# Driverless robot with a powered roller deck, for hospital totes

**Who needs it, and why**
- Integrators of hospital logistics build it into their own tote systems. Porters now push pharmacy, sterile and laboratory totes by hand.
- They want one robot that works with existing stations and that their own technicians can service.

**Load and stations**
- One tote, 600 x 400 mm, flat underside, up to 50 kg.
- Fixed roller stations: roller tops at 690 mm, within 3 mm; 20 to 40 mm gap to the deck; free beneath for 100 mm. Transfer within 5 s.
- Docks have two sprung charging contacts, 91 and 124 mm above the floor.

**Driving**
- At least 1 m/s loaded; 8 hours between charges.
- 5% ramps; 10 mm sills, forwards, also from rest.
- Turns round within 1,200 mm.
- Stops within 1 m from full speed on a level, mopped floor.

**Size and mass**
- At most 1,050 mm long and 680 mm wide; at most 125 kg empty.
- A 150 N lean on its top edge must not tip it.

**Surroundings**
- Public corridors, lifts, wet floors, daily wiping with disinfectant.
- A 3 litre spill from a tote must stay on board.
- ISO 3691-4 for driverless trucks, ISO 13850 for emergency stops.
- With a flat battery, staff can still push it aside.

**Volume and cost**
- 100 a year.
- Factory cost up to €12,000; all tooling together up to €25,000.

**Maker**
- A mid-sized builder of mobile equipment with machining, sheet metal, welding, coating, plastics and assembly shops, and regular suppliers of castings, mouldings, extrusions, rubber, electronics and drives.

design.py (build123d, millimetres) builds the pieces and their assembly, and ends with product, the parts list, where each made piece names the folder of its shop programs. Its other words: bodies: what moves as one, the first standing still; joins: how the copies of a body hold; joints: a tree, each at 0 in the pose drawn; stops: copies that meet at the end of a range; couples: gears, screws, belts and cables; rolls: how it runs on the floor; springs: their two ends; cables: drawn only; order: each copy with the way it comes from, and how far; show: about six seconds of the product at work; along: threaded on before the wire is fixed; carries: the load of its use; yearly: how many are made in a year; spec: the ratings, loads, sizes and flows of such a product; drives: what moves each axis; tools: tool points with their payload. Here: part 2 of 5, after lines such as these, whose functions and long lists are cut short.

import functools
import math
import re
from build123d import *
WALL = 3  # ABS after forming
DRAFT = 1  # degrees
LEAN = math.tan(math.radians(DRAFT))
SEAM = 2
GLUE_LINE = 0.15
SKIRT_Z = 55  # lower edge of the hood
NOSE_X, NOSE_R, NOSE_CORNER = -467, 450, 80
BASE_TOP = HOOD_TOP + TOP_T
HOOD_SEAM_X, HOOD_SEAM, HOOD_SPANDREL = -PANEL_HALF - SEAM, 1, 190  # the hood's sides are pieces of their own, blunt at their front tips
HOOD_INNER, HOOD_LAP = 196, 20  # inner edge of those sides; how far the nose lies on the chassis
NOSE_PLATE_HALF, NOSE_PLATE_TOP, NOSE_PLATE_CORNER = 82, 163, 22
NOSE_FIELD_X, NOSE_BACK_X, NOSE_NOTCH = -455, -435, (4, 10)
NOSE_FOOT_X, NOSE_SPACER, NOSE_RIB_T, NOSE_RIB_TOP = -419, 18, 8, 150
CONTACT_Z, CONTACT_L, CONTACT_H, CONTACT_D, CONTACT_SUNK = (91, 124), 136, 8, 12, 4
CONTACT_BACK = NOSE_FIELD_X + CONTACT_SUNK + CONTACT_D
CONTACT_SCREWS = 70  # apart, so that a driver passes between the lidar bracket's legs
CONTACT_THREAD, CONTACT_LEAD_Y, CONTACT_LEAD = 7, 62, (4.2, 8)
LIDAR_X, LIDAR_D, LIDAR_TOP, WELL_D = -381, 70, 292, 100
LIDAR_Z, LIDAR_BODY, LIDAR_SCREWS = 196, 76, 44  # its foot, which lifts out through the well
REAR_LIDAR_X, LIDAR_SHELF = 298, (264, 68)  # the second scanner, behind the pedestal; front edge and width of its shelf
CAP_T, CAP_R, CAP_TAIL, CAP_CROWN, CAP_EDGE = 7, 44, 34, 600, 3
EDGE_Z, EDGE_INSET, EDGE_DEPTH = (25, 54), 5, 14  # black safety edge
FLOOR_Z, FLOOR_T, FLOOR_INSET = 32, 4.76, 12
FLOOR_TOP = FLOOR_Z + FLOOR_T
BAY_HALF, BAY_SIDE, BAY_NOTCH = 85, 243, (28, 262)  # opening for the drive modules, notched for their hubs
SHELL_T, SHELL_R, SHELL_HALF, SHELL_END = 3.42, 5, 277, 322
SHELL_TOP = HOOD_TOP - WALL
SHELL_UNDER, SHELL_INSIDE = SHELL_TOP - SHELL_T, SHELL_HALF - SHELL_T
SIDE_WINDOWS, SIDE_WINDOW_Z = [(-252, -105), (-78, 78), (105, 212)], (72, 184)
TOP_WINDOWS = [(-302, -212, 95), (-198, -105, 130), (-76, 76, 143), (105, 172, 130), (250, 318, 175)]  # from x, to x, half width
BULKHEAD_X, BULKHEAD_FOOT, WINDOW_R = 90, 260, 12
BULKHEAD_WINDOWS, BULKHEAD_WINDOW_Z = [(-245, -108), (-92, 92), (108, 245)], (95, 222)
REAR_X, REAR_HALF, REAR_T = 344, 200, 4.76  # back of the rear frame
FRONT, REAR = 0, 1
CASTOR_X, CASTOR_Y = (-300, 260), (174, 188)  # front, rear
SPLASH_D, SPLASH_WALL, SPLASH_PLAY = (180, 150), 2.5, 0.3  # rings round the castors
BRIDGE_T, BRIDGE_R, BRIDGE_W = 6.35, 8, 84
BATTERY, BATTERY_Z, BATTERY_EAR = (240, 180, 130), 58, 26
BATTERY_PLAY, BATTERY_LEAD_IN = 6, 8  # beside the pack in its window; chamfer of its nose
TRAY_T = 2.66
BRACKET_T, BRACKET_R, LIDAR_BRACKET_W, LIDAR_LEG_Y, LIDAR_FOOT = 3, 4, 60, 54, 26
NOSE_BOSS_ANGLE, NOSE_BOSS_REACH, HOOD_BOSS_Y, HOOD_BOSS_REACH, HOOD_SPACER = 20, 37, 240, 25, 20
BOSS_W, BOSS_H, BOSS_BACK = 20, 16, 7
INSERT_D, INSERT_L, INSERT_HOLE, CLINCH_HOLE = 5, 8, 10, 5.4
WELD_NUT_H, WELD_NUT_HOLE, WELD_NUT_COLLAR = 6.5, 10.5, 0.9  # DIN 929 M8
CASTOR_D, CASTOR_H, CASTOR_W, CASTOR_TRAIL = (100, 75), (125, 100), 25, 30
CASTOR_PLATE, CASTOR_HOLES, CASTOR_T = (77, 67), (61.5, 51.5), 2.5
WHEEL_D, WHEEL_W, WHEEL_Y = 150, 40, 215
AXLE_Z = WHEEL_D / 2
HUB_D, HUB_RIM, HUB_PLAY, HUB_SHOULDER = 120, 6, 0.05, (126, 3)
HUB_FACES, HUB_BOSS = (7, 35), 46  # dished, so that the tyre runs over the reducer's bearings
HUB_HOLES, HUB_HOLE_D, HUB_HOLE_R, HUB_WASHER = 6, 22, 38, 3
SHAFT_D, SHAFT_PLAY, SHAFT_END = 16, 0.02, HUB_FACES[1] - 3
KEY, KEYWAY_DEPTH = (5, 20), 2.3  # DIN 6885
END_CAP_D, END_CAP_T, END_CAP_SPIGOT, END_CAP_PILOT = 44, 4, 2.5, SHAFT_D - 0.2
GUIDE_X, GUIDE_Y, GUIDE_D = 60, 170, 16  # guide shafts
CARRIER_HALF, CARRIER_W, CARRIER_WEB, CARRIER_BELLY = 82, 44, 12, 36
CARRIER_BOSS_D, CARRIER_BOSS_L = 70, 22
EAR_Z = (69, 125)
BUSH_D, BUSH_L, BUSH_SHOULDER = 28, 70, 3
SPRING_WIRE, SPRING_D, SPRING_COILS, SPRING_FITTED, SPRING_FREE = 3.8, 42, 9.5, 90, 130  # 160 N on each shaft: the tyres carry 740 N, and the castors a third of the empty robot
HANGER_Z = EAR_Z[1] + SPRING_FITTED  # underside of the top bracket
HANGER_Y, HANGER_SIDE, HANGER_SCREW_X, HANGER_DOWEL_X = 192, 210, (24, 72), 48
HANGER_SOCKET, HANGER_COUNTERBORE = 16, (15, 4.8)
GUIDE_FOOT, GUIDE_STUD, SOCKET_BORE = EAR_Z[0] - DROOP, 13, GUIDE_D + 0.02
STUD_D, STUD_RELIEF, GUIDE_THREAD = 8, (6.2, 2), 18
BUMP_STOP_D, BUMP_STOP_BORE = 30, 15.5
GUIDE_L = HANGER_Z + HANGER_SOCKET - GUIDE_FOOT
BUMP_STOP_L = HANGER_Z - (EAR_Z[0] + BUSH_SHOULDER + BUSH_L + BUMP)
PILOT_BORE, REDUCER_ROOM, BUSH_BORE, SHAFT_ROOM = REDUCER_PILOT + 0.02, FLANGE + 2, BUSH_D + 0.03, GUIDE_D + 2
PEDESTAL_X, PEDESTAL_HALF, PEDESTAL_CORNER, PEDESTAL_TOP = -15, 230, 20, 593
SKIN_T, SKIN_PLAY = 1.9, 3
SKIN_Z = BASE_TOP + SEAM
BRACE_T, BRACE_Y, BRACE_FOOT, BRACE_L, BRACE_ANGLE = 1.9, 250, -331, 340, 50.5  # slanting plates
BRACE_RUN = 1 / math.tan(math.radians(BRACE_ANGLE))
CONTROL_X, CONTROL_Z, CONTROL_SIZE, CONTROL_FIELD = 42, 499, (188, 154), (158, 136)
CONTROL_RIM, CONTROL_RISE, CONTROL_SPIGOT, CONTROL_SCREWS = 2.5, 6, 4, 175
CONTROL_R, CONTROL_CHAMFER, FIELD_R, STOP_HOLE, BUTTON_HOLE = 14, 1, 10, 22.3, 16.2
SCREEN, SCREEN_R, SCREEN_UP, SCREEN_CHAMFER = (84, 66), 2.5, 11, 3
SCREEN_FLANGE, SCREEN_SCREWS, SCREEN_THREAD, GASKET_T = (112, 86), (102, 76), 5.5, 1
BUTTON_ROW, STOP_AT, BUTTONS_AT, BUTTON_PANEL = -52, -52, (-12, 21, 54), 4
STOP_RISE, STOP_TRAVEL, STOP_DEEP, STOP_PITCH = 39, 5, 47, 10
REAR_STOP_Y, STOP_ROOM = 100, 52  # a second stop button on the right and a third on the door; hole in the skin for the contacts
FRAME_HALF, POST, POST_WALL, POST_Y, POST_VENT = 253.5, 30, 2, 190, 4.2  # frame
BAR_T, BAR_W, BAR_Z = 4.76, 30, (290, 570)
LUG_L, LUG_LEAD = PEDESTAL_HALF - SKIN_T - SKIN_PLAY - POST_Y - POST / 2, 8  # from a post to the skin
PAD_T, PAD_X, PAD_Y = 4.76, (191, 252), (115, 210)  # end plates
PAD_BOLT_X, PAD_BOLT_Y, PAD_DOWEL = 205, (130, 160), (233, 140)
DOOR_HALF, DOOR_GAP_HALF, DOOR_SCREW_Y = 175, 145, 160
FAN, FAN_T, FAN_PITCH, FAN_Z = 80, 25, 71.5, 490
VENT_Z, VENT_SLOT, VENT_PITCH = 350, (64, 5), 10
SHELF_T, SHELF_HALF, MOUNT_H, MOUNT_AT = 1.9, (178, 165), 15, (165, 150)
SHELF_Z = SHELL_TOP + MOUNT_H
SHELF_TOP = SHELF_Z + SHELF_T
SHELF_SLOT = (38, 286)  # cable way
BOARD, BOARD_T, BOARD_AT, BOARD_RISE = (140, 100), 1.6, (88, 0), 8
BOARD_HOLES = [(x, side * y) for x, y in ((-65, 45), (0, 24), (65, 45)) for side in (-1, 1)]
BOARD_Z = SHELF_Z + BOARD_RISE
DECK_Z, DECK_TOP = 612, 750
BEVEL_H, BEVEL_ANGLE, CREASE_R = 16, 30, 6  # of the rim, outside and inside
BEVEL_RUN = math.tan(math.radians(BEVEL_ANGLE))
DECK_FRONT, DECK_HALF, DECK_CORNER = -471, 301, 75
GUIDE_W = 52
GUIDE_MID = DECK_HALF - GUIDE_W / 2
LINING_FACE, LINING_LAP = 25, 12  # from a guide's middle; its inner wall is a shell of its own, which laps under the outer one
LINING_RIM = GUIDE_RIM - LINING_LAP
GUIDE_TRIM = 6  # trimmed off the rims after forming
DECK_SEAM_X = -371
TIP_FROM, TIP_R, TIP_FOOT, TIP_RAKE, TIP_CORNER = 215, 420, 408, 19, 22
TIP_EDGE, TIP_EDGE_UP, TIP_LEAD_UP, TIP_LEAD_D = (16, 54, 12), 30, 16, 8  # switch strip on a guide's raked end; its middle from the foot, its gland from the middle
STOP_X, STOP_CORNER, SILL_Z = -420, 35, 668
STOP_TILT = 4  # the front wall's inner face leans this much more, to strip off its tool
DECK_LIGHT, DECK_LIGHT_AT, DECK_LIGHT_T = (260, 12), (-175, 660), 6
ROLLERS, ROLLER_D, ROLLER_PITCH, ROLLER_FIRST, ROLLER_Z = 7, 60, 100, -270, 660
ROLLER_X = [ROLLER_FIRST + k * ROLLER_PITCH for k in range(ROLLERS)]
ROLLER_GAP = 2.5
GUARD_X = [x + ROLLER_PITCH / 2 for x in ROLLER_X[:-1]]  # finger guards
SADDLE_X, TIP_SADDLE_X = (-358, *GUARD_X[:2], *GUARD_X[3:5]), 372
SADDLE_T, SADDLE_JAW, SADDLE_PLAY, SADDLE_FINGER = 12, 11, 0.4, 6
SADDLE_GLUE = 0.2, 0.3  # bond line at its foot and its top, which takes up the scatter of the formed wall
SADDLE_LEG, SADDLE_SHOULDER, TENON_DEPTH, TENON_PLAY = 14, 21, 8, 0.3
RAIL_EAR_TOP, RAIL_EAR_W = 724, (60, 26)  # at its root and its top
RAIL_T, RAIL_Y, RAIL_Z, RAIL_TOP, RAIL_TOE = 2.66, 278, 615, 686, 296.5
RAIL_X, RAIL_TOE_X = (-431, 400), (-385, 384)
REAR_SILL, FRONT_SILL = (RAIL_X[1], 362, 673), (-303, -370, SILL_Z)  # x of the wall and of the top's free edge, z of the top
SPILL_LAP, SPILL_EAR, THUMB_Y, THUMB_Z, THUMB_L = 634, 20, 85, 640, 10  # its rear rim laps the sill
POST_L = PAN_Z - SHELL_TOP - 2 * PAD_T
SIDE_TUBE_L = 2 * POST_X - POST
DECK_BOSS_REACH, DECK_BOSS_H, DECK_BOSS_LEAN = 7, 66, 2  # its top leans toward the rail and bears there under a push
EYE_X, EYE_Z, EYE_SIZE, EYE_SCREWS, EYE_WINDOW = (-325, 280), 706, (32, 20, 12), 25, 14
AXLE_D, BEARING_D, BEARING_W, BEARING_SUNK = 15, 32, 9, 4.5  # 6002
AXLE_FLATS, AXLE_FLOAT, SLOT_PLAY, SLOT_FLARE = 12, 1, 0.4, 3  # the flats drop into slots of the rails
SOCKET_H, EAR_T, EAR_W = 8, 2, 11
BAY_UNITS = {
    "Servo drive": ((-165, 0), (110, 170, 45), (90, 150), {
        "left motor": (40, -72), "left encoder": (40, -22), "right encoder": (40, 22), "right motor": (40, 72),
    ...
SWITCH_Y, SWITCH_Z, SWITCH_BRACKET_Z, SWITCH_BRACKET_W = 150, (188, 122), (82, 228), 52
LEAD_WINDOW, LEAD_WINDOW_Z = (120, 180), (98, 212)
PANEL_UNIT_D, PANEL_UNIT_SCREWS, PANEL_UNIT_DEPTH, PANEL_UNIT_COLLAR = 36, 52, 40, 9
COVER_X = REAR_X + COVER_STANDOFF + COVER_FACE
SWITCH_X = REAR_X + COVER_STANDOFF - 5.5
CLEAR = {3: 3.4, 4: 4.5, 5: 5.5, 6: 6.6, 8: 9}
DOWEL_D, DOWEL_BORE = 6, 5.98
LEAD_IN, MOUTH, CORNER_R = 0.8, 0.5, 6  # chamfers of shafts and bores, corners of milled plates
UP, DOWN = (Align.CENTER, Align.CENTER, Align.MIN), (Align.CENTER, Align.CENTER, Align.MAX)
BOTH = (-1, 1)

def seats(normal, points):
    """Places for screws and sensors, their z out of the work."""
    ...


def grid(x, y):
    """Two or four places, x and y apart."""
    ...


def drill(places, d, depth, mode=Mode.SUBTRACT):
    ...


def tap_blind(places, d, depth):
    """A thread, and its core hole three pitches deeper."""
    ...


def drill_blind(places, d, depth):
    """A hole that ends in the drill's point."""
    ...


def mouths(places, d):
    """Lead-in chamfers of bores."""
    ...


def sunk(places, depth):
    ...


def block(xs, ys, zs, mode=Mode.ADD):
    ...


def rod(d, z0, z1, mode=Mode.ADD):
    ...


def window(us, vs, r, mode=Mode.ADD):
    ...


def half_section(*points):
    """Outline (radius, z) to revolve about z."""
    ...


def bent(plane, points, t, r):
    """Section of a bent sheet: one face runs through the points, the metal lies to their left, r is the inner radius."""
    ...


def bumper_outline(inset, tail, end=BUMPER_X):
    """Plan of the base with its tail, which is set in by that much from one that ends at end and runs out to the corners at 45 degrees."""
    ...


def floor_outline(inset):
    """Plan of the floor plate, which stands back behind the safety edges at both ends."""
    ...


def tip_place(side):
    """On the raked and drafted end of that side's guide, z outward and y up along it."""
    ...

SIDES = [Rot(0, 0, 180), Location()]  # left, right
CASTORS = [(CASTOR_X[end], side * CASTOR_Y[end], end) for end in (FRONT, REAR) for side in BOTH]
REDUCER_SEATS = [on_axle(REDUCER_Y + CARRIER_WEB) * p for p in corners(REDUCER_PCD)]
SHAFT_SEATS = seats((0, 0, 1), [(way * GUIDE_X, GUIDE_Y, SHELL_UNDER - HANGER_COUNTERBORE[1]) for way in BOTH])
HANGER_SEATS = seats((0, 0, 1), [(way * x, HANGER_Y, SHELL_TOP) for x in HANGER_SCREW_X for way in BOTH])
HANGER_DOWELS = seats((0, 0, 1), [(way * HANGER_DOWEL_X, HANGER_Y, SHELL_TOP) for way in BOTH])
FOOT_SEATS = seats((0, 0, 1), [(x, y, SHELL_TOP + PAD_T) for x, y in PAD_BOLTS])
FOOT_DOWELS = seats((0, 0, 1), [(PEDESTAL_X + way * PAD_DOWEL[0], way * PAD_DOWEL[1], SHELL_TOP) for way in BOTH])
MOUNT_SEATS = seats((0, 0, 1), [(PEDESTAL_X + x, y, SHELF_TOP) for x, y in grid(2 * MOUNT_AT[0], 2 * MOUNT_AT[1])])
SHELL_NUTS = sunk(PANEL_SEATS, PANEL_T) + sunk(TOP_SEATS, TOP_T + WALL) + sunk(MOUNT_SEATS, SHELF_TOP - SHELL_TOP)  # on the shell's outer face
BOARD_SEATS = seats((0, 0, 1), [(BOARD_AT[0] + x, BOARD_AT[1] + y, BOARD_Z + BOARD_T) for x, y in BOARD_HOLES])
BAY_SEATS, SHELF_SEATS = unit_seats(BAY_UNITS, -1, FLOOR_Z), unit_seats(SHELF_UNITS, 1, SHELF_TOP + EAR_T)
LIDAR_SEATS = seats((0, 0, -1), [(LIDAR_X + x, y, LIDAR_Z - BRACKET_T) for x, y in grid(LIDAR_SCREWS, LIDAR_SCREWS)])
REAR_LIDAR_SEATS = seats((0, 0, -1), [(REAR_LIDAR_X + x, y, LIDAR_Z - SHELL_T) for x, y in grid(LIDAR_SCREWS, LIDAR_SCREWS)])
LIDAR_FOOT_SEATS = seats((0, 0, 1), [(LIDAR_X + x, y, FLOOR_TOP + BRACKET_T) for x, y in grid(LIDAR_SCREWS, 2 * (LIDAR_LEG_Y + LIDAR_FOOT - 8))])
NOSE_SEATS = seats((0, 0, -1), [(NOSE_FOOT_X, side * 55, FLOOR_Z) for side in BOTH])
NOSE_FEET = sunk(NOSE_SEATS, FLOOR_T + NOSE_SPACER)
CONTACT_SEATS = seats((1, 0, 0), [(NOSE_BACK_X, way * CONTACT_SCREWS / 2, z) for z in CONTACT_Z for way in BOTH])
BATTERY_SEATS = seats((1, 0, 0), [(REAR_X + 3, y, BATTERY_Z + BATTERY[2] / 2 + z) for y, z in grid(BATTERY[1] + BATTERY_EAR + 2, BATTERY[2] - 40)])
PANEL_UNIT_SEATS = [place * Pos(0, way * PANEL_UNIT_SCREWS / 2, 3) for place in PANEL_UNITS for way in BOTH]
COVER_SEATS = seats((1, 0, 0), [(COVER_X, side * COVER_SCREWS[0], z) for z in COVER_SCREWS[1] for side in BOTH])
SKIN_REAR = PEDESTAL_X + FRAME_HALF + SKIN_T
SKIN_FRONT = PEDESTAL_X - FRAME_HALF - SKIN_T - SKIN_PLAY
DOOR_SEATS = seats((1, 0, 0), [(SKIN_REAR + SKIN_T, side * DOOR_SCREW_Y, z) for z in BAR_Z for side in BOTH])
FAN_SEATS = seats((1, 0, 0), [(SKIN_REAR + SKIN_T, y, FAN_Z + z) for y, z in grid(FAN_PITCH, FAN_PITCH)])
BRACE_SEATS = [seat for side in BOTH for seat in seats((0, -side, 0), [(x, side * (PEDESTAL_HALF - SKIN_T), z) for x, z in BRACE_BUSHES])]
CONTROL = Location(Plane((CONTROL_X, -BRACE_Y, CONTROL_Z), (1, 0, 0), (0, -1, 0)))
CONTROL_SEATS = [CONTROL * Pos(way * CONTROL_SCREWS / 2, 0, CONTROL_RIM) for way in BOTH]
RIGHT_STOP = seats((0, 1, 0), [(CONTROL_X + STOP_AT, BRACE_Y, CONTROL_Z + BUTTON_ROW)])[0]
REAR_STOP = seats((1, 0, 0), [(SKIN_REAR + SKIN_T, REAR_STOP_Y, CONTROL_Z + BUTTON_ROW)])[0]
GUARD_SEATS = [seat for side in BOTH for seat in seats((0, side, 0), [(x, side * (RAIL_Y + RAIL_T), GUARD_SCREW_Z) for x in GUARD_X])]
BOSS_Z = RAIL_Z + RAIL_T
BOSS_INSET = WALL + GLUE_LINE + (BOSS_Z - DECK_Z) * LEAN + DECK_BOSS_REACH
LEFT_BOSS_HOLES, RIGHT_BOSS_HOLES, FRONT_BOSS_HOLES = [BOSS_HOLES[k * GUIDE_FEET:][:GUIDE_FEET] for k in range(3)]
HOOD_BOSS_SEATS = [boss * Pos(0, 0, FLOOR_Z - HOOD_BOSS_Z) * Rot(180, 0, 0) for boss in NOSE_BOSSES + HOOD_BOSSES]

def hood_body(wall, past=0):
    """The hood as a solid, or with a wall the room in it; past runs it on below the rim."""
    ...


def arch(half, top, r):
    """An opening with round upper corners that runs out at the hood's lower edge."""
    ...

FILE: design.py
def make_nose_plate():
    """Two ribs take the docking push straight to the lidar bracket's legs. With its two screws out, the plate draws forward with its contacts."""
    foot, rib = FLOOR_TOP + NOSE_SPACER, LIDAR_LEG_Y - BRACKET_T / 2
    with BuildPart() as plate:
        extrude(Plane.YZ.offset(NOSE_BACK_X) * arch(NOSE_PLATE_HALF, NOSE_PLATE_TOP, NOSE_PLATE_CORNER), NOSE_X - NOSE_BACK_X - 1)
        add(hood_body(0), mode=Mode.INTERSECT)
        dish = [Plane.YZ.offset(x) * arch(NOSE_PLATE_HALF - side, NOSE_PLATE_TOP - top, NOSE_PLATE_CORNER - side) for x, side, top in ((NOSE_FIELD_X, 8, 20), (NOSE_X - 1, 1, 2))]
        loft(dish, ruled=True, mode=Mode.SUBTRACT)
        with BuildSketch(Plane.YZ.offset(NOSE_BACK_X)):  # cored from behind
            for zs in ((CONTACT_Z[0] + 8, CONTACT_Z[1] - 8), (CONTACT_Z[1] + 8, NOSE_PLATE_TOP - 8)):
                window((-70, 70), zs, 6)
            window((-38, 38), (SKIRT_Z + 5, CONTACT_Z[0] - 8), 6)
        extrude(amount=NOSE_FIELD_X + 4 - NOSE_BACK_X, mode=Mode.SUBTRACT)
        for side, seat in zip(BOTH, NOSE_SEATS):  # feet and ribs
            block((NOSE_BACK_X - 9, NOSE_FOOT_X + 7), (seat.position.Y - 12, seat.position.Y + 12), (foot, SKIRT_Z + 15))
            block((NOSE_FIELD_X + 3, LIDAR_X - LIDAR_BRACKET_W / 2), (side * rib - NOSE_RIB_T / 2, side * rib + NOSE_RIB_T / 2), (SKIRT_Z + 5, NOSE_RIB_TOP))
        drill(NOSE_FEET, INSERT_D, INSERT_HOLE)
        for side in BOTH:  # notches to prise it out by
            block((NOSE_X, NOSE_BACK_X), (side * (NOSE_PLATE_HALF - NOSE_NOTCH[0]), side * NOSE_PLATE_HALF), (SKIRT_Z, SKIRT_Z + NOSE_NOTCH[1]), Mode.SUBTRACT)
        for z in CONTACT_Z:
            block((NOSE_X, CONTACT_BACK), (-CONTACT_L / 2 - 0.3, CONTACT_L / 2 + 0.3), (z - CONTACT_H / 2 - 0.3, z + CONTACT_H / 2 + 0.3), Mode.SUBTRACT)
        drill(CONTACT_SEATS, CLEAR[4], 5)
        drill(seats((1, 0, 0), [(NOSE_BACK_X, CONTACT_LEAD_Y, z) for z in CONTACT_Z]), 7, 5)
    return plate.part


def make_charging_contact():
    """Its back lies on z = 0."""
    with BuildPart() as bar:
        Box(CONTACT_L, CONTACT_H, CONTACT_D, align=DOWN)
        tap_blind([Pos(way * CONTACT_SCREWS / 2, 0) for way in BOTH], 4, CONTACT_THREAD)
        drill_blind([Pos(CONTACT_LEAD_Y, 0)], *CONTACT_LEAD)  # a pigtail with a plug is soldered in
    return bar.part


def make_lidar_cap():
    with BuildPart() as cap:
        with BuildSketch() as plan:
            with Locations(((CAP_TAIL - CAP_R) / 2, 0)):
                Rectangle(CAP_R + CAP_TAIL, 2 * CAP_R)
            fillet(plan.vertices().group_by(Axis.X)[-1], 8)
            fillet(plan.vertices().group_by(Axis.X)[0], CAP_R - 12)
        extrude(amount=CAP_T + 1)
        with Locations(((CAP_TAIL - CAP_R) / 2, 0, CAP_T - CAP_CROWN)):
            Sphere(CAP_CROWN, rotation=(90, 0, 0), mode=Mode.INTERSECT)
        fillet(cap.faces().filter_by(GeomType.SPHERE).edges(), CAP_EDGE)
    return cap.part


def bonded_boss(reach, height, lean):
    """A block that is bonded to a drafted wall and takes a threaded insert."""
    back = BOSS_BACK + height * math.tan(math.radians(lean))
    with BuildPart() as boss:
        with BuildSketch(Plane.XZ):
            Polygon((-BOSS_BACK, 0), (reach, 0), (reach - height * LEAN, height), (-back, height), align=None)
        extrude(amount=BOSS_W / 2, both=True)
        drill_blind([Rot(180, 0, 0)], INSERT_D, INSERT_HOLE)
    return boss.part


def make_nose_boss():
    return bonded_boss(NOSE_BOSS_REACH, BOSS_H, 0)


def make_hood_boss():
    return bonded_boss(HOOD_BOSS_REACH, BOSS_H, 0)


def make_deck_boss():
    return bonded_boss(DECK_BOSS_REACH, DECK_BOSS_H, DECK_BOSS_LEAN)


def safety_edge(way):
    """Half of the rubber switch edge on the floor plate's rim, made to shape with vulcanised corners.
    Under the hood it feels feet; across the whole tail it is a deep bumper, the hindmost part of the robot."""
    grip = EDGE_INSET + EDGE_DEPTH - FLOOR_INSET
    with BuildPart() as strip:
        extrude(Pos(0, 0, EDGE_Z[0]) * bumper_outline(EDGE_INSET, 0), EDGE_Z[1] - EDGE_Z[0])
        fillet(strip.edges().group_by(Axis.Z)[0], 5)
        extrude(floor_outline(grip), SKIRT_Z, mode=Mode.SUBTRACT)
        extrude(Pos(0, 0, FLOOR_Z) * floor_outline(0), FLOOR_T, mode=Mode.SUBTRACT)
        split(bisect_by=Plane.YZ.offset(way * 0.3), keep=Keep.TOP if way > 0 else Keep.BOTTOM)
    return strip.part


def make_front_safety_edge():
    return safety_edge(-1)


def make_rear_safety_edge():
    return safety_edge(1)


# ---------------------------------------------------------------- Pedestal covers and controls


def control_window(grow):
    """Opening for the control plate's spigot, on the plate's own plane."""
    with BuildSketch() as sketch:
        RectangleRounded(CONTROL_FIELD[0] + 2 * grow, CONTROL_FIELD[1] + 4 + 2 * grow, 5 + grow)
    return sketch.sketch


def make_pedestal_skin():
    wrap = [(SKIN_REAR, DOOR_GAP_HALF), (SKIN_REAR, PEDESTAL_HALF), (SKIN_FRONT, PEDESTAL_HALF), (SKIN_FRONT, -PEDESTAL_HALF), (SKIN_REAR, -PEDESTAL_HALF), (SKIN_REAR, -DOOR_GAP_HALF)]
    with BuildPart() as skin:
        extrude(bent(Plane.XY.offset(SKIN_Z), wrap, SKIN_T, PEDESTAL_CORNER - SKIN_T), PEDESTAL_TOP - SKIN_Z, dir=(0, 0, 1))
        extrude(CONTROL * control_window(1), -30, mode=Mode.SUBTRACT)
        drill(BRACE_SEATS, CLEAR[4], SKIN_T)
        drill(DOOR_SEATS, CLEAR[5], 2 * SKIN_T)
        drill([RIGHT_STOP], STOP_ROOM, STOP_DEEP)
    return skin.part


def make_pedestal_door():
    """Service door with the fan's outlet above and its inlet below."""
    with BuildPart() as door:
        with BuildSketch(Plane.YZ.offset(SKIN_REAR)):
            window((-DOOR_HALF, DOOR_HALF), (SKIN_Z, PEDESTAL_TOP - SEAM), 4)
            with Locations((0, FAN_Z), *[(y, VENT_Z) for y in (-FAN, 0, FAN)]):
                with GridLocations(0, VENT_PITCH, 1, 6):
                    SlotOverall(*VENT_SLOT, mode=Mode.SUBTRACT)
        extrude(amount=SKIN_T)
        drill(DOOR_SEATS + FAN_SEATS, CLEAR[4], SKIN_T)
        drill([REAR_STOP], STOP_HOLE, SKIN_T)
    return door.part


def slanting_plate():
    """The left one: a parallelogram with both slanting edges folded back to the skin."""
    height, angle = PEDESTAL_TOP - BASE_TOP, math.radians(BRACE_ANGLE)
    along, length = Vector(math.cos(angle), 0, math.sin(angle)), height / math.sin(angle)
    width, fold = BRACE_L * math.sin(angle), 2 * BRACE_T
    left, right = BRACE_FOOT + fold / math.sin(angle), BRACE_FOOT + BRACE_L - fold / math.sin(angle)
    across = Plane((BRACE_FOOT, -BRACE_Y, BASE_TOP), (math.sin(angle), 0, -math.cos(angle)), along)
    depth = BRACE_Y - PEDESTAL_HALF
    with BuildPart() as plate:
        with BuildSketch(Plane.XZ.offset(BRACE_Y)):
            Polygon((left, BASE_TOP), (right, BASE_TOP), (right + height * BRACE_RUN, PEDESTAL_TOP), (left + height * BRACE_RUN, PEDESTAL_TOP), align=None)
        extrude(amount=-BRACE_T)
        extrude(bent(across.offset(2 * fold), [(0, depth), (0, 0), (fold + 1, 0)], BRACE_T, BRACE_T), length - 2.5 * fold, dir=along)
        extrude(bent(across.offset(width * BRACE_RUN + fold / 2), [(width - fold - 1, 0), (width, 0), (width, depth)], BRACE_T, BRACE_T), length - 2.5 * fold, dir=along)
    return plate.part


def make_left_slanting_plate():
    with BuildPart() as plate:
        add(slanting_plate())
        extrude(CONTROL * control_window(0.5), -BRACE_T, mode=Mode.SUBTRACT)
        drill(sunk(CONTROL_SEATS, CONTROL_RIM), CLINCH_HOLE, BRACE_T)
    return plate.part


def make_right_slanting_plate():
    with BuildPart() as plate:
        add(slanting_plate().mirror(Plane.XZ))
        drill([RIGHT_STOP], STOP_HOLE, BRACE_T)
    return plate.part


def button_pocket():
    """Behind the buttons the plate is thinned for their nuts."""
    with BuildSketch() as sketch:
        window((STOP_AT - 22, BUTTONS_AT[-1] + 16), (BUTTON_ROW - 16, BUTTON_ROW + 16), 5)
    return sketch.sketch


def make_control_plate():
    with BuildPart() as plate:
        with BuildSketch():
            RectangleRounded(*CONTROL_SIZE, CONTROL_R)
        extrude(amount=CONTROL_RIM)
        with BuildSketch():
            RectangleRounded(*CONTROL_FIELD, FIELD_R)
        extrude(amount=CONTROL_RISE)
        chamfer(plate.edges().group_by(Axis.Z)[-1], CONTROL_CHAMFER)
        extrude(control_window(0), -CONTROL_SPIGOT)
        extrude(Pos(0, 0, -CONTROL_SPIGOT) * button_pocket(), CONTROL_SPIGOT + CONTROL_RISE - BUTTON_PANEL, mode=Mode.SUBTRACT)
        with BuildSketch():
            with Locations((0, SCREEN_UP)):
                RectangleRounded(*SCREEN, SCREEN_R)
            with Locations((STOP_AT, BUTTON_ROW)):
                Circle(STOP_HOLE / 2)  # IEC 60947-5-1 hole for a 22 mm button
            with Locations(*[(x, BUTTON_ROW) for x in BUTTONS_AT]):
                Circle(BUTTON_HOLE / 2)
            with GridLocations(CONTROL_SCREWS, 0, 2, 1):
                Circle(CLEAR[4] / 2)
        extrude(amount=10, both=True, mode=Mode.SUBTRACT)
        chamfer(plate.faces().sort_by(Axis.Z)[-1].inner_wires().sort_by(SortBy.LENGTH)[-1].edges(), SCREEN_CHAMFER)
        tap_blind(seats((0, 0, -1), [(x, SCREEN_UP + y, -CONTROL_SPIGOT) for x, y in grid(*SCREEN_SCREWS)]), 3, SCREEN_THREAD)
    return plate.part


def make_screen_gasket():
    with BuildPart() as gasket:
        with BuildSketch():
            RectangleRounded(*SCREEN_FLANGE, 3)
            RectangleRounded(*SCREEN, SCREEN_R, mode=Mode.SUBTRACT)
            with Locations(*grid(*SCREEN_SCREWS)):
                Circle(CLEAR[3] / 2, mode=Mode.SUBTRACT)
        extrude(amount=GASKET_T)
    return gasket.part


# ---------------------------------------------------------------- Deck covers


def bevel(body, edges, height, wall, top=None, side=None):
    """Bevels the edges of a rim's top or of its side, or with a wall those of the room in it, and rounds both creases for forming."""
    angle = math.radians(BEVEL_ANGLE)
    height -= wall * (math.sin(angle) + math.cos(angle) - 1) / math.sin(angle)
    chamfer(edges, *((height * BEVEL_RUN, height) if top else (height, height * BEVEL_RUN)), reference=top or side)
    normals = {}
    for face in body.faces():
        for edge in face.edges():
            normals.setdefault(edge, []).append(face.normal_at(edge @ 0.5))
    fillet([edge for edge, (a, b) in normals.items() if BEVEL_ANGLE - 5 < a.get_angle(b) < 95 - BEVEL_ANGLE], CREASE_R - wall)


def guide_top(x, inset):
    """Height of a guide's top at x, that far under its face."""
    return DECK_TOP - TIP_R + math.sqrt((TIP_R - inset) ** 2 - max(x - TIP_FROM, 0) ** 2)


def guide_outline(inset, past):
    """A guide from the side, as (x, z), set in from its top and its raked end; past runs it on at its open edges."""
    low, front, rake = DECK_Z - past, DECK_SEAM_X + SEAM / 2 - past, math.radians(TIP_RAKE)
    end = [(TIP_FOOT - inset / math.cos(rake) + (z - DECK_Z) * math.tan(rake), z) for z in (DECK_TOP, low)]
    with BuildSketch() as side:
        with BuildLine():
            fall = CenterArc((TIP_FROM, DECK_TOP - TIP_R), TIP_R - inset, 90, -40)
            Polyline(fall @ 0, (front, DECK_TOP - inset), (front, low), ((fall @ 1).X, low), fall @ 1)
        make_face()
        Polygon(*end, (2 * TIP_FOOT, low), align=None, mode=Mode.SUBTRACT)
        fillet(side.vertices().sort_by(Axis.X)[-1], TIP_CORNER - inset)
    return side.sketch


@functools.cache
def guide_body(wall, past):
    """The outer shell of the left guide as a solid about y = 0, or with a wall the room in it. It is drafted toward its face."""
    face = Plane((0, wall - GUIDE_W / 2, DECK_Z), (1, 0, 0), (0, -1, LEAN))
    with BuildPart() as body:
        extrude(Plane.XZ.offset(-LINING_FACE) * guide_outline(wall, past), GUIDE_W + 2, dir=(0, -1, 0), taper=DRAFT)
        split(bisect_by=face, keep=Keep.BOTTOM)
        side = body.faces().sort_by(Axis.Y)[0]
        bevel(body, rim_edges(side), BEVEL_H, wall, side=side)
    return body.part


@functools.cache
def lining_body(wall, past):
    """The inner shell likewise. It is smaller all round by the outer one's wall."""
    step = WALL + GLUE_LINE + (LINING_FACE - LINING_RIM) * LEAN
    with BuildPart() as body:
        extrude(Plane.XZ.offset(past - LINING_RIM) * guide_outline(step + wall - past * LEAN, past), LINING_FACE - wall - LINING_RIM + past, dir=(0, 1, 0), taper=DRAFT)
        side = body.faces().sort_by(Axis.Y)[-1]
        bevel(body, rim_edges(side), BEVEL_H - step, wall, side=side)
    return body.part


def rim_edges(side):
    """The edges of a guide's side along its top and its end."""
    return [edge for edge in side.edges() if edge.center().Z > DECK_Z and edge.center().X > DECK_SEAM_X]


def lining_cut():
    """What the guide's inner wall gives up to the rollers, the finger guards, the deck frame and the spill tray, as (x, z)."""
    with BuildSketch() as cut:
        window((DECK_SEAM_X - 30, REAR_SILL[0] + 1), (DECK_Z - 12, ROLLER_Z), 4)
        window((0, TIP_FOOT + 30), (DECK_Z - 12, SPILL_LAP + SEAM), 4)
        with Locations(*[(x, ROLLER_Z) for x in ROLLER_X]):
            Circle(ROLLER_D / 2 + ROLLER_GAP)
        fillet([v for v in cut.vertices() if v.Y > SPILL_LAP and any(abs(v.X - x) < ROLLER_D / 2 + 2 * ROLLER_GAP for x in ROLLER_X)], 2)
    return cut.sketch


def deck_light_outline(play):
    with BuildSketch() as sketch:
        with Locations(DECK_LIGHT_AT):
            SlotOverall(DECK_LIGHT[0] + 2 * play, DECK_LIGHT[1] + 2 * play)
    return sketch.sketch


@functools.cache
def guide_shell():
    """The outer shell of the left guide, formed lying on its side. Its rim is routed to the inner bevel, in which the seam lies; this is filled, sanded and painted over."""
    with BuildPart() as shell:
        add(guide_body(0, GUIDE_TRIM))
        side = shell.faces().sort_by(Axis.Y)[-1]
        chamfer(rim_edges(side), BEVEL_H, BEVEL_H * BEVEL_RUN, reference=side)
        add(guide_body(WALL, GUIDE_TRIM + 1), mode=Mode.SUBTRACT)
        block((DECK_SEAM_X + SEAM / 2, 2 * TIP_FOOT), (-GUIDE_W, GUIDE_W), (DECK_Z, 2 * DECK_TOP), Mode.INTERSECT)
        extrude(Plane.XZ * deck_light_outline(GLUE_LINE), GUIDE_W, mode=Mode.SUBTRACT)
        drill([tip_place(-1) * Pos(0, TIP_LEAD_UP)], TIP_LEAD_D, 2 * WALL)
    return shell.part


@functools.cache
def lining_shell():
    """The inner shell of the left guide. Its lip is bonded under the outer shell's top, and is notched for the saddles' tenons."""
    half = (SADDLE_T + TENON_PLAY) / 2
    with BuildPart() as shell:
        add(lining_body(0, GUIDE_TRIM))
        add(lining_body(WALL, GUIDE_TRIM + 1), mode=Mode.SUBTRACT)
        block((DECK_SEAM_X + SEAM / 2, 2 * TIP_FOOT), (LINING_RIM, GUIDE_W), (DECK_Z, 2 * DECK_TOP), Mode.INTERSECT)
        extrude(Plane.XZ * lining_cut(), -GUIDE_W, mode=Mode.SUBTRACT)
        for x in (*SADDLE_X, TIP_SADDLE_X):
            block((x - half, x + half), (0, LINING_RIM + TENON_DEPTH), (ROLLER_Z, DECK_TOP), Mode.SUBTRACT)
    return shell.part


def make_left_guide():
    return guide_shell()


def make_right_guide():
    with BuildPart() as guide:
        add(guide_shell().mirror(Plane.XZ))
    return guide.part


def make_left_lining():
    with BuildPart() as lining:
        add(lining_shell())
        drill(seats((0, 1, 0), [(x, GUIDE_W / 2, EYE_Z) for x in EYE_X]), EYE_WINDOW, 2 * WALL)
    return lining.part


def make_right_lining():
    with BuildPart() as lining:
        add(lining_shell().mirror(Plane.XZ))
    return lining.part


def saddle_outline(x, ear):
    """As (y, z) in the right guide at x: a leg down the outer wall to the rail's toe, a tenon on top, a finger on the inner wall,
    an arch for cables, and a jaw with a lead-in for the rail, whose top is at ear there."""
    near, far, jaw = RAIL_Y - GUIDE_MID - SADDLE_PLAY, RAIL_Y + RAIL_T - GUIDE_MID + SADDLE_PLAY, ear - SADDLE_JAW
    inner, tenon, back = WALL + GLUE_LINE - LINING_FACE, LINING_RIM + TENON_DEPTH - TENON_PLAY, x + SADDLE_T / 2
    top = {y: guide_top(back, WALL + SADDLE_GLUE[1] + (LINING_FACE + y) * LEAN) for y in (tenon - CREASE_R, -tenon)}
    neck, shoulder, finger = guide_top(back, 2 * WALL + 2), guide_top(back, SADDLE_SHOULDER), jaw - SADDLE_JAW
    outer = {z: GUIDE_W / 2 - WALL - glue - (z - DECK_Z) * LEAN for z, glue in zip((BOSS_Z, shoulder), SADDLE_GLUE)}
    leg, arch_sides = outer[BOSS_Z] - SADDLE_LEG, (inner + SADDLE_FINGER, near - SADDLE_FINGER)
    with BuildSketch() as outline:
        Polygon(
            (leg, BOSS_Z), *[(y, z) for z, y in outer.items()], *top.items(), (-tenon, neck), (inner, shoulder), (inner, finger),
            (arch_sides[0], finger), (arch_sides[0], ear - 4), (-tenon, ear + 2), (arch_sides[1], ear + 2), (arch_sides[1], jaw),
            (near - 2, jaw), (near, jaw + 3), (near, ear + 1), (far, ear + 1), (far, jaw + 3), (leg, jaw), align=None,
        )
        with Locations((GUIDE_W / 2, DECK_LIGHT_AT[1])):  # room for the light bar
            Rectangle(2 * DECK_LIGHT_T + 1, DECK_LIGHT[1] + 2, mode=Mode.SUBTRACT)
    return outline.sketch


def saddle_foot():
    return seats((0, 0, -1), [(0, GUIDE_W / 2 - BOSS_INSET, BOSS_Z)])


def saddle(x, ear):
    """Jaw, foot and tenon are one cut. It straddles the rail, which takes the tote's push and a hand's pull, and is screwed down on its toe.
    A guide's saddles are screwed to a spare rail while both shells are bonded on."""
    with BuildPart() as rib:
        extrude(Plane.YZ * saddle_outline(x, ear), SADDLE_T / 2, both=True)
        drill_blind(saddle_foot(), INSERT_D, INSERT_HOLE)
    return rib.part


def make_guide_saddle():
    return saddle(0, RAIL_EAR_TOP)


def make_tip_saddle():
    return saddle(TIP_SADDLE_X, RAIL_TOP)


def make_deck_light():
    with BuildPart() as light:
        extrude(Plane.XZ * deck_light_outline(0), DECK_LIGHT_T / 2, both=True)
    return light.part


@functools.cache
def deck_front_body(wall, past=0):
    """The front wall with its apron as a solid, or with a wall the room in it."""
    grow, low, end = past * LEAN - wall, SILL_Z - wall - DECK_Z, DECK_SEAM_X - SEAM / 2 + past
    with BuildPart() as hollow:
        with BuildSketch(Plane.XY.offset(DECK_Z)):
            RectangleRounded(2 * (wall - STOP_X - low * LEAN), 2 * (DECK_HALF - GUIDE_W + wall), STOP_CORNER + wall)
        extrude(amount=DECK_TOP - DECK_Z + 20, taper=-DRAFT)
    leaning = hollow.part.rotate(Axis((STOP_X, 0, SILL_Z), (0, 1, 0)), -STOP_TILT).split(Plane.XY.offset(SILL_Z - wall))
    with BuildPart() as body:
        with BuildSketch(Plane.XY.offset(DECK_Z - past)):
            RectangleRounded(2 * (grow - DECK_FRONT), 2 * (DECK_HALF + grow), DECK_CORNER + grow)
        extrude(amount=DECK_TOP - wall - DECK_Z + past, taper=DRAFT)
        add(leaning, mode=Mode.SUBTRACT)
        split(bisect_by=Plane.YZ.offset(end), keep=Keep.BOTTOM)
        top = body.faces().sort_by(Axis.Z)[-1]
        bevel(body, [e for e in top.edges() if e.center().X < end - 0.1], BEVEL_H, wall, top=top)
        fillet([e for e in body.edges().filter_by_position(Axis.Z, SILL_Z - wall - 0.1, SILL_Z - wall + 0.1) if e.center().X < end - 0.1], 6 + wall)
    return body.part


def make_deck_front():
    with BuildPart() as front:
        add(deck_front_body(0))
        add(deck_front_body(WALL, 5), mode=Mode.SUBTRACT)
    return front.part


# ---------------------------------------------------------------- Chassis


def make_floor():
    with BuildPart() as floor:
        with BuildSketch(Plane.XY.offset(FLOOR_Z)):
            add(floor_outline(0))
            for half, side in ((BAY_HALF, BAY_SIDE), BAY_NOTCH):
                window((-half, half), (-side, side), 6, Mode.SUBTRACT)
            for x, y, end in CASTORS:
                with Locations((x, y)):
                    Circle((SPLASH_D[end] + SPLASH_PLAY) / 2, mode=Mode.SUBTRACT)
            with Locations(BAY_UNITS["Loudspeaker"][0]):
                with GridLocations(11, 0, 5, 1):
                    SlotOverall(48, 6, rotation=90, mode=Mode.SUBTRACT)
            with Locations((LIDAR_X, 0)):  # way in for the driver
                RectangleRounded(LIDAR_SCREWS + 20, LIDAR_SCREWS + 30, 8, mode=Mode.SUBTRACT)
            window((BULKHEAD_X + 25, REAR_X - 17), (-70, 70), 10, Mode.SUBTRACT)  # closed by the battery tray
        extrude(amount=FLOOR_T)
        drill(BAY_SEATS + NOSE_SEATS + HOOD_BOSS_SEATS, CLEAR[5], FLOOR_T)
        drill(sunk(LIDAR_FOOT_SEATS, BRACKET_T), 4, FLOOR_T)
    return floor.part


def make_chassis_shell():
    section = [(SHELL_HALF, SKIRT_Z), (SHELL_HALF, SHELL_TOP), (-SHELL_HALF, SHELL_TOP), (-SHELL_HALF, SKIRT_Z)]
    with BuildPart() as shell:
        extrude(bent(Plane.YZ, section, SHELL_T, SHELL_R), SHELL_END, both=True)
        block((HOOD_SEAM_X - HOOD_LAP, REAR_X), (-REAR_HALF, REAR_HALF), (SHELL_UNDER, SHELL_TOP))
        with BuildSketch(Plane.XY.offset(SHELL_UNDER)):
            for x0, x1, half in TOP_WINDOWS:
                window((x0, x1), (-half, half), WINDOW_R)
            window((REAR_LIDAR_X - WELL_D / 2 - 8, REAR_X - REAR_T - 1), (-WELL_D / 2, WELL_D / 2), CORNER_R)
            with Locations((LIDAR_X, 0)):
                Circle(WELL_D / 2 + SEAM)
        extrude(amount=SHELL_T, mode=Mode.SUBTRACT)
        with BuildSketch(Plane.XZ):
            for xs in SIDE_WINDOWS:
                window(xs, SIDE_WINDOW_Z, WINDOW_R)
        extrude(amount=SHELL_HALF, both=True, mode=Mode.SUBTRACT)
        drill(SHELL_NUTS, CLINCH_HOLE, SHELL_T)
        drill([side * seat for side in SIDES for seat in HANGER_SEATS], CLEAR[8], SHELL_T)
        drill(sunk(FOOT_SEATS, PAD_T), WELD_NUT_HOLE, SHELL_T)
        drill([side * seat for side in SIDES for seat in HANGER_DOWELS], DOWEL_D + 0.3, SHELL_T)
        drill(FOOT_DOWELS, DOWEL_BORE, SHELL_T)
    return shell.part


def make_bulkhead():
    side, low = SHELL_INSIDE, BULKHEAD_FOOT
    half = [(low, FLOOR_TOP), (low, SKIRT_Z + 3), (side, SKIRT_Z + 3), (side, SHELL_UNDER - 8), (side - 8, SHELL_UNDER)]
    with BuildPart() as bulkhead:
        with BuildSketch(Plane.YZ):
            Polygon(*half, *[(-y, z) for y, z in reversed(half)], align=None)
            for ys in BULKHEAD_WINDOWS:
                window(ys, BULKHEAD_WINDOW_Z, WINDOW_R, Mode.SUBTRACT)
        extrude(amount=SHELL_T)
    return bulkhead.part


def castor_bridge(end):
    """For the right side, about the castor's axis."""
    top, leg = CASTOR_H[end] + BRIDGE_T, -SPLASH_D[end] / 2 - BRIDGE_R - BRIDGE_T
    with BuildPart() as bridge:
        extrude(bent(Plane.YZ, [(SHELL_INSIDE - CASTOR_Y[end], top), (leg, top), (leg, FLOOR_TOP)], BRIDGE_T, BRIDGE_R), BRIDGE_W / 2, both=True)
        chamfer(bridge.edges().filter_by(Axis.Z).group_by(Axis.Y)[-1], 8)
        drill([Pos(x, y, top) for y, x in grid(*CASTOR_HOLES)], 8, BRIDGE_T)
    return bridge.part


def make_front_castor_bridge():
    return castor_bridge(FRONT)


def make_castor_bridge():
    return castor_bridge(REAR)


def splash_ring(end):
    """It is pushed up through the floor against the bridge, and keeps what the castor throws off out of the bay."""
    return sleeve(SPLASH_D[end], SPLASH_D[end] - 2 * SPLASH_WALL, FLOOR_Z, CASTOR_H[end])


def make_front_splash_ring():
    return splash_ring(FRONT)


def make_splash_ring():
    return splash_ring(REAR)

def make_battery_tray():
    half = BATTERY[1] / 2 + BATTERY_PLAY
    with BuildPart() as tray:
        section = [(half, FLOOR_TOP), (half, BATTERY_Z), (-half, BATTERY_Z), (-half, FLOOR_TOP)]
        extrude(bent(Plane.YZ.offset(BULKHEAD_X + 10), section, TRAY_T, TRAY_T), REAR_X - REAR_T - BULKHEAD_X - 10, dir=(1, 0, 0))
        drill([Pos(seat.position.X, seat.position.Y, BATTERY_Z) for seat in REAR_LIDAR_SEATS], 10, TRAY_T)  # way in for the driver
    return tray.part


def make_rear_frame():
    """The sill of the battery's window is flush with the tray."""
    half = BATTERY[1] / 2 + BATTERY_PLAY
    with BuildPart() as frame:
        with BuildSketch(Plane.YZ.offset(REAR_X)):
            with Locations((0, FLOOR_TOP)):
                Rectangle(2 * REAR_HALF, SHELL_UNDER - FLOOR_TOP, align=(Align.CENTER, Align.MIN))
            window((-half, half), (BATTERY_Z, BATTERY_Z + BATTERY[2] + 3), 3, Mode.SUBTRACT)
            for side in BOTH:
                window([side * y for y in LEAD_WINDOW], LEAD_WINDOW_Z, WINDOW_R, Mode.SUBTRACT)
        extrude(amount=-REAR_T)
        drill(sunk(BATTERY_SEATS, 3) + sunk(COVER_SEATS, COVER_X - REAR_X), 4, REAR_T)
    return frame.part


def switch_threads():
    """In the switch bracket, which stands about y = 0."""
    return [Pos(0, -SWITCH_Y) * seat for seat in sunk(PANEL_UNIT_SEATS[:4], 3)]


def make_switch_bracket():
    low, high = SWITCH_BRACKET_Z
    with BuildPart() as bracket:
        extrude(bent(Plane.XZ, [(REAR_X, low), (SWITCH_X, low), (SWITCH_X, high), (REAR_X, high)], TRAY_T, TRAY_T), SWITCH_BRACKET_W / 2, both=True)
        drill(seats((1, 0, 0), [(SWITCH_X, 0, z) for z in SWITCH_Z]), PANEL_UNIT_D + 1, TRAY_T)
        drill(switch_threads(), 4, TRAY_T)
    return bracket.part


def make_lidar_shelf():
    front, width = LIDAR_SHELF
    with BuildPart() as shelf:
        with BuildSketch(Plane.XY.offset(LIDAR_Z)) as plan:
            with Locations((front, 0)):
                Rectangle(REAR_X - REAR_T - front, width, align=(Align.MIN, Align.CENTER))
            fillet(plan.vertices().group_by(Axis.X)[0], CORNER_R)
        extrude(amount=-SHELL_T)
        drill(REAR_LIDAR_SEATS, CLEAR[4], SHELL_T)
    return shelf.part


def make_lidar_bracket():
    foot, top = FLOOR_TOP + BRACKET_T, LIDAR_Z
    half = [(LIDAR_LEG_Y + LIDAR_FOOT, foot), (LIDAR_LEG_Y, foot), (LIDAR_LEG_Y, top)]
    with BuildPart() as bracket:
        extrude(bent(Plane.YZ.offset(LIDAR_X), half + [(-y, z) for y, z in reversed(half)], BRACKET_T, BRACKET_R), LIDAR_BRACKET_W / 2, both=True)
        drill(LIDAR_SEATS + LIDAR_FOOT_SEATS, CLEAR[4], BRACKET_T)
    return bracket.part


# ---------------------------------------------------------------- Drive module


def carrier_outline():
    """The wheel bracket seen along the axle, as (x, z) about it."""
    with BuildSketch() as outline:
        window((-CARRIER_HALF, CARRIER_HALF), (EAR_Z[0] - AXLE_Z, EAR_Z[1] - AXLE_Z), 2)
        window((-CARRIER_BELLY, CARRIER_BELLY), (-CARRIER_BELLY, CARRIER_BELLY), 18)
        fillet([v for v in outline.vertices() if abs(abs(v.X) - CARRIER_BELLY) < 0.1 and abs(v.Y + AXLE_Z - EAR_Z[0]) < 0.1], 10)
    return outline.sketch


def make_wheel_bracket():
    """About the axle, in the plane of the guide shafts."""
    face, low, high = CARRIER_W / 2, EAR_Z[0] - AXLE_Z, EAR_Z[1] - AXLE_Z
    outer = seats((0, 1, 0), [(0, face + CARRIER_BOSS_L, 0)])
    with BuildPart() as bracket:
        extrude(Plane.XZ * carrier_outline(), face, both=True)
        drill(outer, CARRIER_BOSS_D, CARRIER_BOSS_L, Mode.ADD)
        drill(sunk(outer, CARRIER_WEB), REDUCER_ROOM, CARRIER_W + CARRIER_BOSS_L)
        drill(outer, PILOT_BORE, CARRIER_WEB)
        mouths([outer[0] * Location((0, 0, -CARRIER_WEB), (180, 0, 0))], PILOT_BORE)
        drill([Pos(0, -GUIDE_Y, -AXLE_Z) * seat for seat in REDUCER_SEATS], CLEAR[5], CARRIER_WEB)
        ears = [Pos(way * GUIDE_X, 0, high) for way in BOTH]
        drill(ears, BUSH_BORE, high - low - BUSH_SHOULDER)
        drill(ears, SHAFT_ROOM, high - low)
        mouths(ears, BUSH_BORE)
    return bracket.part


def hanger_outline():
    with BuildSketch() as outline:
        window((-CARRIER_HALF, CARRIER_HALF), (-CARRIER_W / 2, HANGER_SIDE - GUIDE_Y), CORNER_R)
    return outline.sketch


def on_hanger(places):
    return [Pos(place.position.X, place.position.Y - GUIDE_Y) for place in places]


def make_top_bracket():
    """Its top, which bears under the chassis, lies on z = 0, and the guide shafts in y = 0."""
    height = SHELL_UNDER - HANGER_Z
    with BuildPart() as bracket:
        extrude(hanger_outline(), -height)
        sockets = seats((0, 0, -1), [(way * GUIDE_X, 0, -height) for way in BOTH])
        drill(sockets, SOCKET_BORE, HANGER_SOCKET)
        drill(sockets, CLEAR[8], height)
        mouths(sockets, SOCKET_BORE)
        drill(on_hanger(SHAFT_SEATS), *HANGER_COUNTERBORE)
        drill(on_hanger(HANGER_SEATS), 8, height)
        drill(on_hanger(HANGER_DOWELS), DOWEL_BORE, height)
    return bracket.part


def make_guide_shaft():
    """The shoulder for the droop washer lies on z = 0."""
    r, stud, (root, relief) = GUIDE_D / 2, STUD_D / 2, STUD_RELIEF
    with BuildPart() as shaft:
        thread = [(0, -GUIDE_STUD), (stud - LEAD_IN, -GUIDE_STUD), (stud, LEAD_IN - GUIDE_STUD), (stud, -relief), (root / 2, -relief), (root / 2, 0)]
        revolve(half_section(*thread, (r - LEAD_IN, 0), (r, LEAD_IN), (r, GUIDE_L - LEAD_IN), (r - LEAD_IN, GUIDE_L), (0, GUIDE_L)), Axis.Z)
        tap_blind([Pos(0, 0, GUIDE_L)], 8, GUIDE_THREAD)
    return shaft.part


def make_suspension_spring():
    with BuildPart() as spring:
        rod(SPRING_D, 0, SPRING_FITTED)
        rod(SPRING_D - 2 * SPRING_WIRE, 0, SPRING_FITTED, Mode.SUBTRACT)
    return spring.part


def make_bump_stop():
    with BuildPart() as stop:
        rod(BUMP_STOP_D, 0, BUMP_STOP_L)
        rod(BUMP_STOP_BORE, 0, BUMP_STOP_L, Mode.SUBTRACT)
    return stop.part


def hub_outside():
    """From the inner edge of the rim, over the tyre's seat and its shoulder, to the boss."""
    seat, side, (shoulder, thick) = (HUB_D - HUB_PLAY) / 2, WHEEL_W / 2, HUB_SHOULDER
    return [(seat - 1, -side), (seat, 1 - side), (seat, side), (shoulder / 2, side), (shoulder / 2, side + thick), (HUB_BOSS / 2, side + thick), (HUB_BOSS / 2, HUB_FACES[1])]


def make_wheel_hub():
    """A keyed slip fit, clamped between the shaft's shoulder and the end cap; a puller hooks into the holes."""
    inner, bore, (back, front) = HUB_D / 2 - HUB_RIM, SHAFT_D / 2, HUB_FACES
    with BuildPart() as hub:
        revolve(half_section((bore, back + MOUTH), (bore + MOUTH, back), (inner, back), (inner, -WHEEL_W / 2), *hub_outside(), (bore, front)), Axis.Z)
        block((0, bore + KEYWAY_DEPTH), (-KEY[0] / 2, KEY[0] / 2), HUB_FACES, Mode.SUBTRACT)
        with PolarLocations(HUB_HOLE_R, HUB_HOLES):
            Hole(HUB_HOLE_D / 2)
    return hub.part


def make_wheel_end_cap():
    r, spigot = END_CAP_D / 2, END_CAP_PILOT / 2
    with BuildPart() as cap:
        revolve(half_section((0, -END_CAP_SPIGOT), (spigot - 0.5, -END_CAP_SPIGOT), (spigot, 0.5 - END_CAP_SPIGOT), (spigot, 0), (r, 0), (r, END_CAP_T - 1), (r - 1, END_CAP_T), (0, END_CAP_T)), Axis.Z)
        Hole(CLEAR[6] / 2)
    return cap.part


# ---------------------------------------------------------------- Pedestal frame


def square_tube(length):
    with BuildPart() as tube:
        with BuildSketch():
            RectangleRounded(POST, POST, 2 * POST_WALL)
            RectangleRounded(POST - 2 * POST_WALL, POST - 2 * POST_WALL, POST_WALL, mode=Mode.SUBTRACT)
        extrude(amount=length)
        drill(seats((1, 0, 0), [(POST / 2, 0, length / 2)]), POST_VENT, POST_WALL)  # vent for welding
    return tube.part


def make_post():
    return square_tube(POST_L)


def make_side_tube():
    return square_tube(SIDE_TUBE_L)


def make_end_plate():
    """About the pedestal's middle and its own mid-plane."""
    with BuildPart() as plate:
        with BuildSketch():
            window(PAD_X, PAD_Y, 3)
            with Locations(*[(PAD_BOLT_X, y) for y in PAD_BOLT_Y]):
                Circle(WELD_NUT_HOLE / 2, mode=Mode.SUBTRACT)
            with Locations(PAD_DOWEL):
                Circle(DOWEL_D / 2 + 0.3, mode=Mode.SUBTRACT)
        extrude(amount=PAD_T / 2, both=True)
    return plate.part


def make_tie_bar():
    with BuildPart() as bar:
        with BuildSketch():
            Rectangle(2 * POST_Y + POST - 10, BAR_W)
            with GridLocations(2 * DOOR_SCREW_Y, 0, 2, 1):
                Circle(2, mode=Mode.SUBTRACT)
        extrude(amount=BAR_T)
    return bar.part


def make_skin_lug():
    """It holds the skin sideways; the slope leads the skin over it."""
    half = BAR_W / 2
    with BuildPart() as lug:
        with BuildSketch():
            Polygon((0, -half), (LUG_L, -half), (LUG_L, half - LUG_LEAD), (LUG_L - LUG_LEAD / 2, half), (0, half), align=None)
        extrude(amount=BAR_T / 2, both=True)
    return lug.part


def make_shelf():
    x, y = SHELF_HALF
    with BuildPart() as shelf:
        section = [(-y, SHELF_Z + 14), (-y, SHELF_Z), (y, SHELF_Z), (y, SHELF_Z + 14)]
        extrude(bent(Plane.YZ.offset(PEDESTAL_X), section, SHELF_T, SHELF_T), x, both=True)
        with BuildSketch(Plane.XY.offset(SHELF_Z)):
            with Locations((PEDESTAL_X, 0)):
                RectangleRounded(*SHELF_SLOT, WINDOW_R)
        extrude(amount=SHELF_T, mode=Mode.SUBTRACT)
        drill(MOUNT_SEATS, CLEAR[4], SHELF_T)
        drill(sunk(SHELF_SEATS, EAR_T), CLINCH_HOLE, SHELF_T)
        drill(sunk(BOARD_SEATS, BOARD_Z + BOARD_T - SHELF_TOP), 4.2, SHELF_T)  # for clinch standoffs
    return shelf.part


def make_interface_board():
    with BuildPart() as board:
        with BuildSketch():
            Rectangle(*BOARD)
            with Locations(*BOARD_HOLES):
                Circle(1.6, mode=Mode.SUBTRACT)
        extrude(amount=BOARD_T)
    return board.part


# ---------------------------------------------------------------- Deck frame and rollers


def make_right_rail():
    """With slots for the rollers and ears for the saddles."""
    front, rear = RAIL_X
    half, (root, top) = (AXLE_FLATS + SLOT_PLAY) / 2, RAIL_EAR_W
    slot = [(half, ROLLER_Z - AXLE_D / 2), (half, RAIL_TOP - 2 * SLOT_FLARE), (half + SLOT_FLARE, RAIL_TOP)]
    with BuildPart() as rail:
        extrude(bent(Plane.YZ.offset(front), [(RAIL_Y, RAIL_TOP), (RAIL_Y, RAIL_Z), (RAIL_TOE, RAIL_Z)], RAIL_T, RAIL_T), rear - front, dir=(1, 0, 0))
        for xs in zip(RAIL_X, RAIL_TOE_X):
            block(xs, (RAIL_Y, RAIL_TOE), (RAIL_Z, RAIL_Z + 3 * RAIL_T), Mode.SUBTRACT)
        chamfer(rail.edges().filter_by(Axis.Y).group_by(Axis.Z)[-1].sort_by(Axis.X)[-1], 12)
        with BuildSketch(Plane.XZ.offset(-RAIL_Y)):
            with Locations(*[(x, 0) for x in SADDLE_X]):
                Polygon((-root / 2, RAIL_TOP), (root / 2, RAIL_TOP), (top / 2, RAIL_EAR_TOP), (-top / 2, RAIL_EAR_TOP), align=None)
        extrude(amount=-RAIL_T)
        with BuildSketch(Plane.XZ.offset(-RAIL_Y)):
            with Locations(*[(x, 0) for x in ROLLER_X]):
                Polygon(*slot, *[(-x, z) for x, z in reversed(slot)], align=None)
        extrude(amount=-RAIL_T, mode=Mode.SUBTRACT)
        drill(GUARD_SEATS[len(GUARD_X):], CLEAR[4], RAIL_T)
        drill(RIGHT_BOSS_HOLES, CLEAR[4], RAIL_T)
    return rail.part
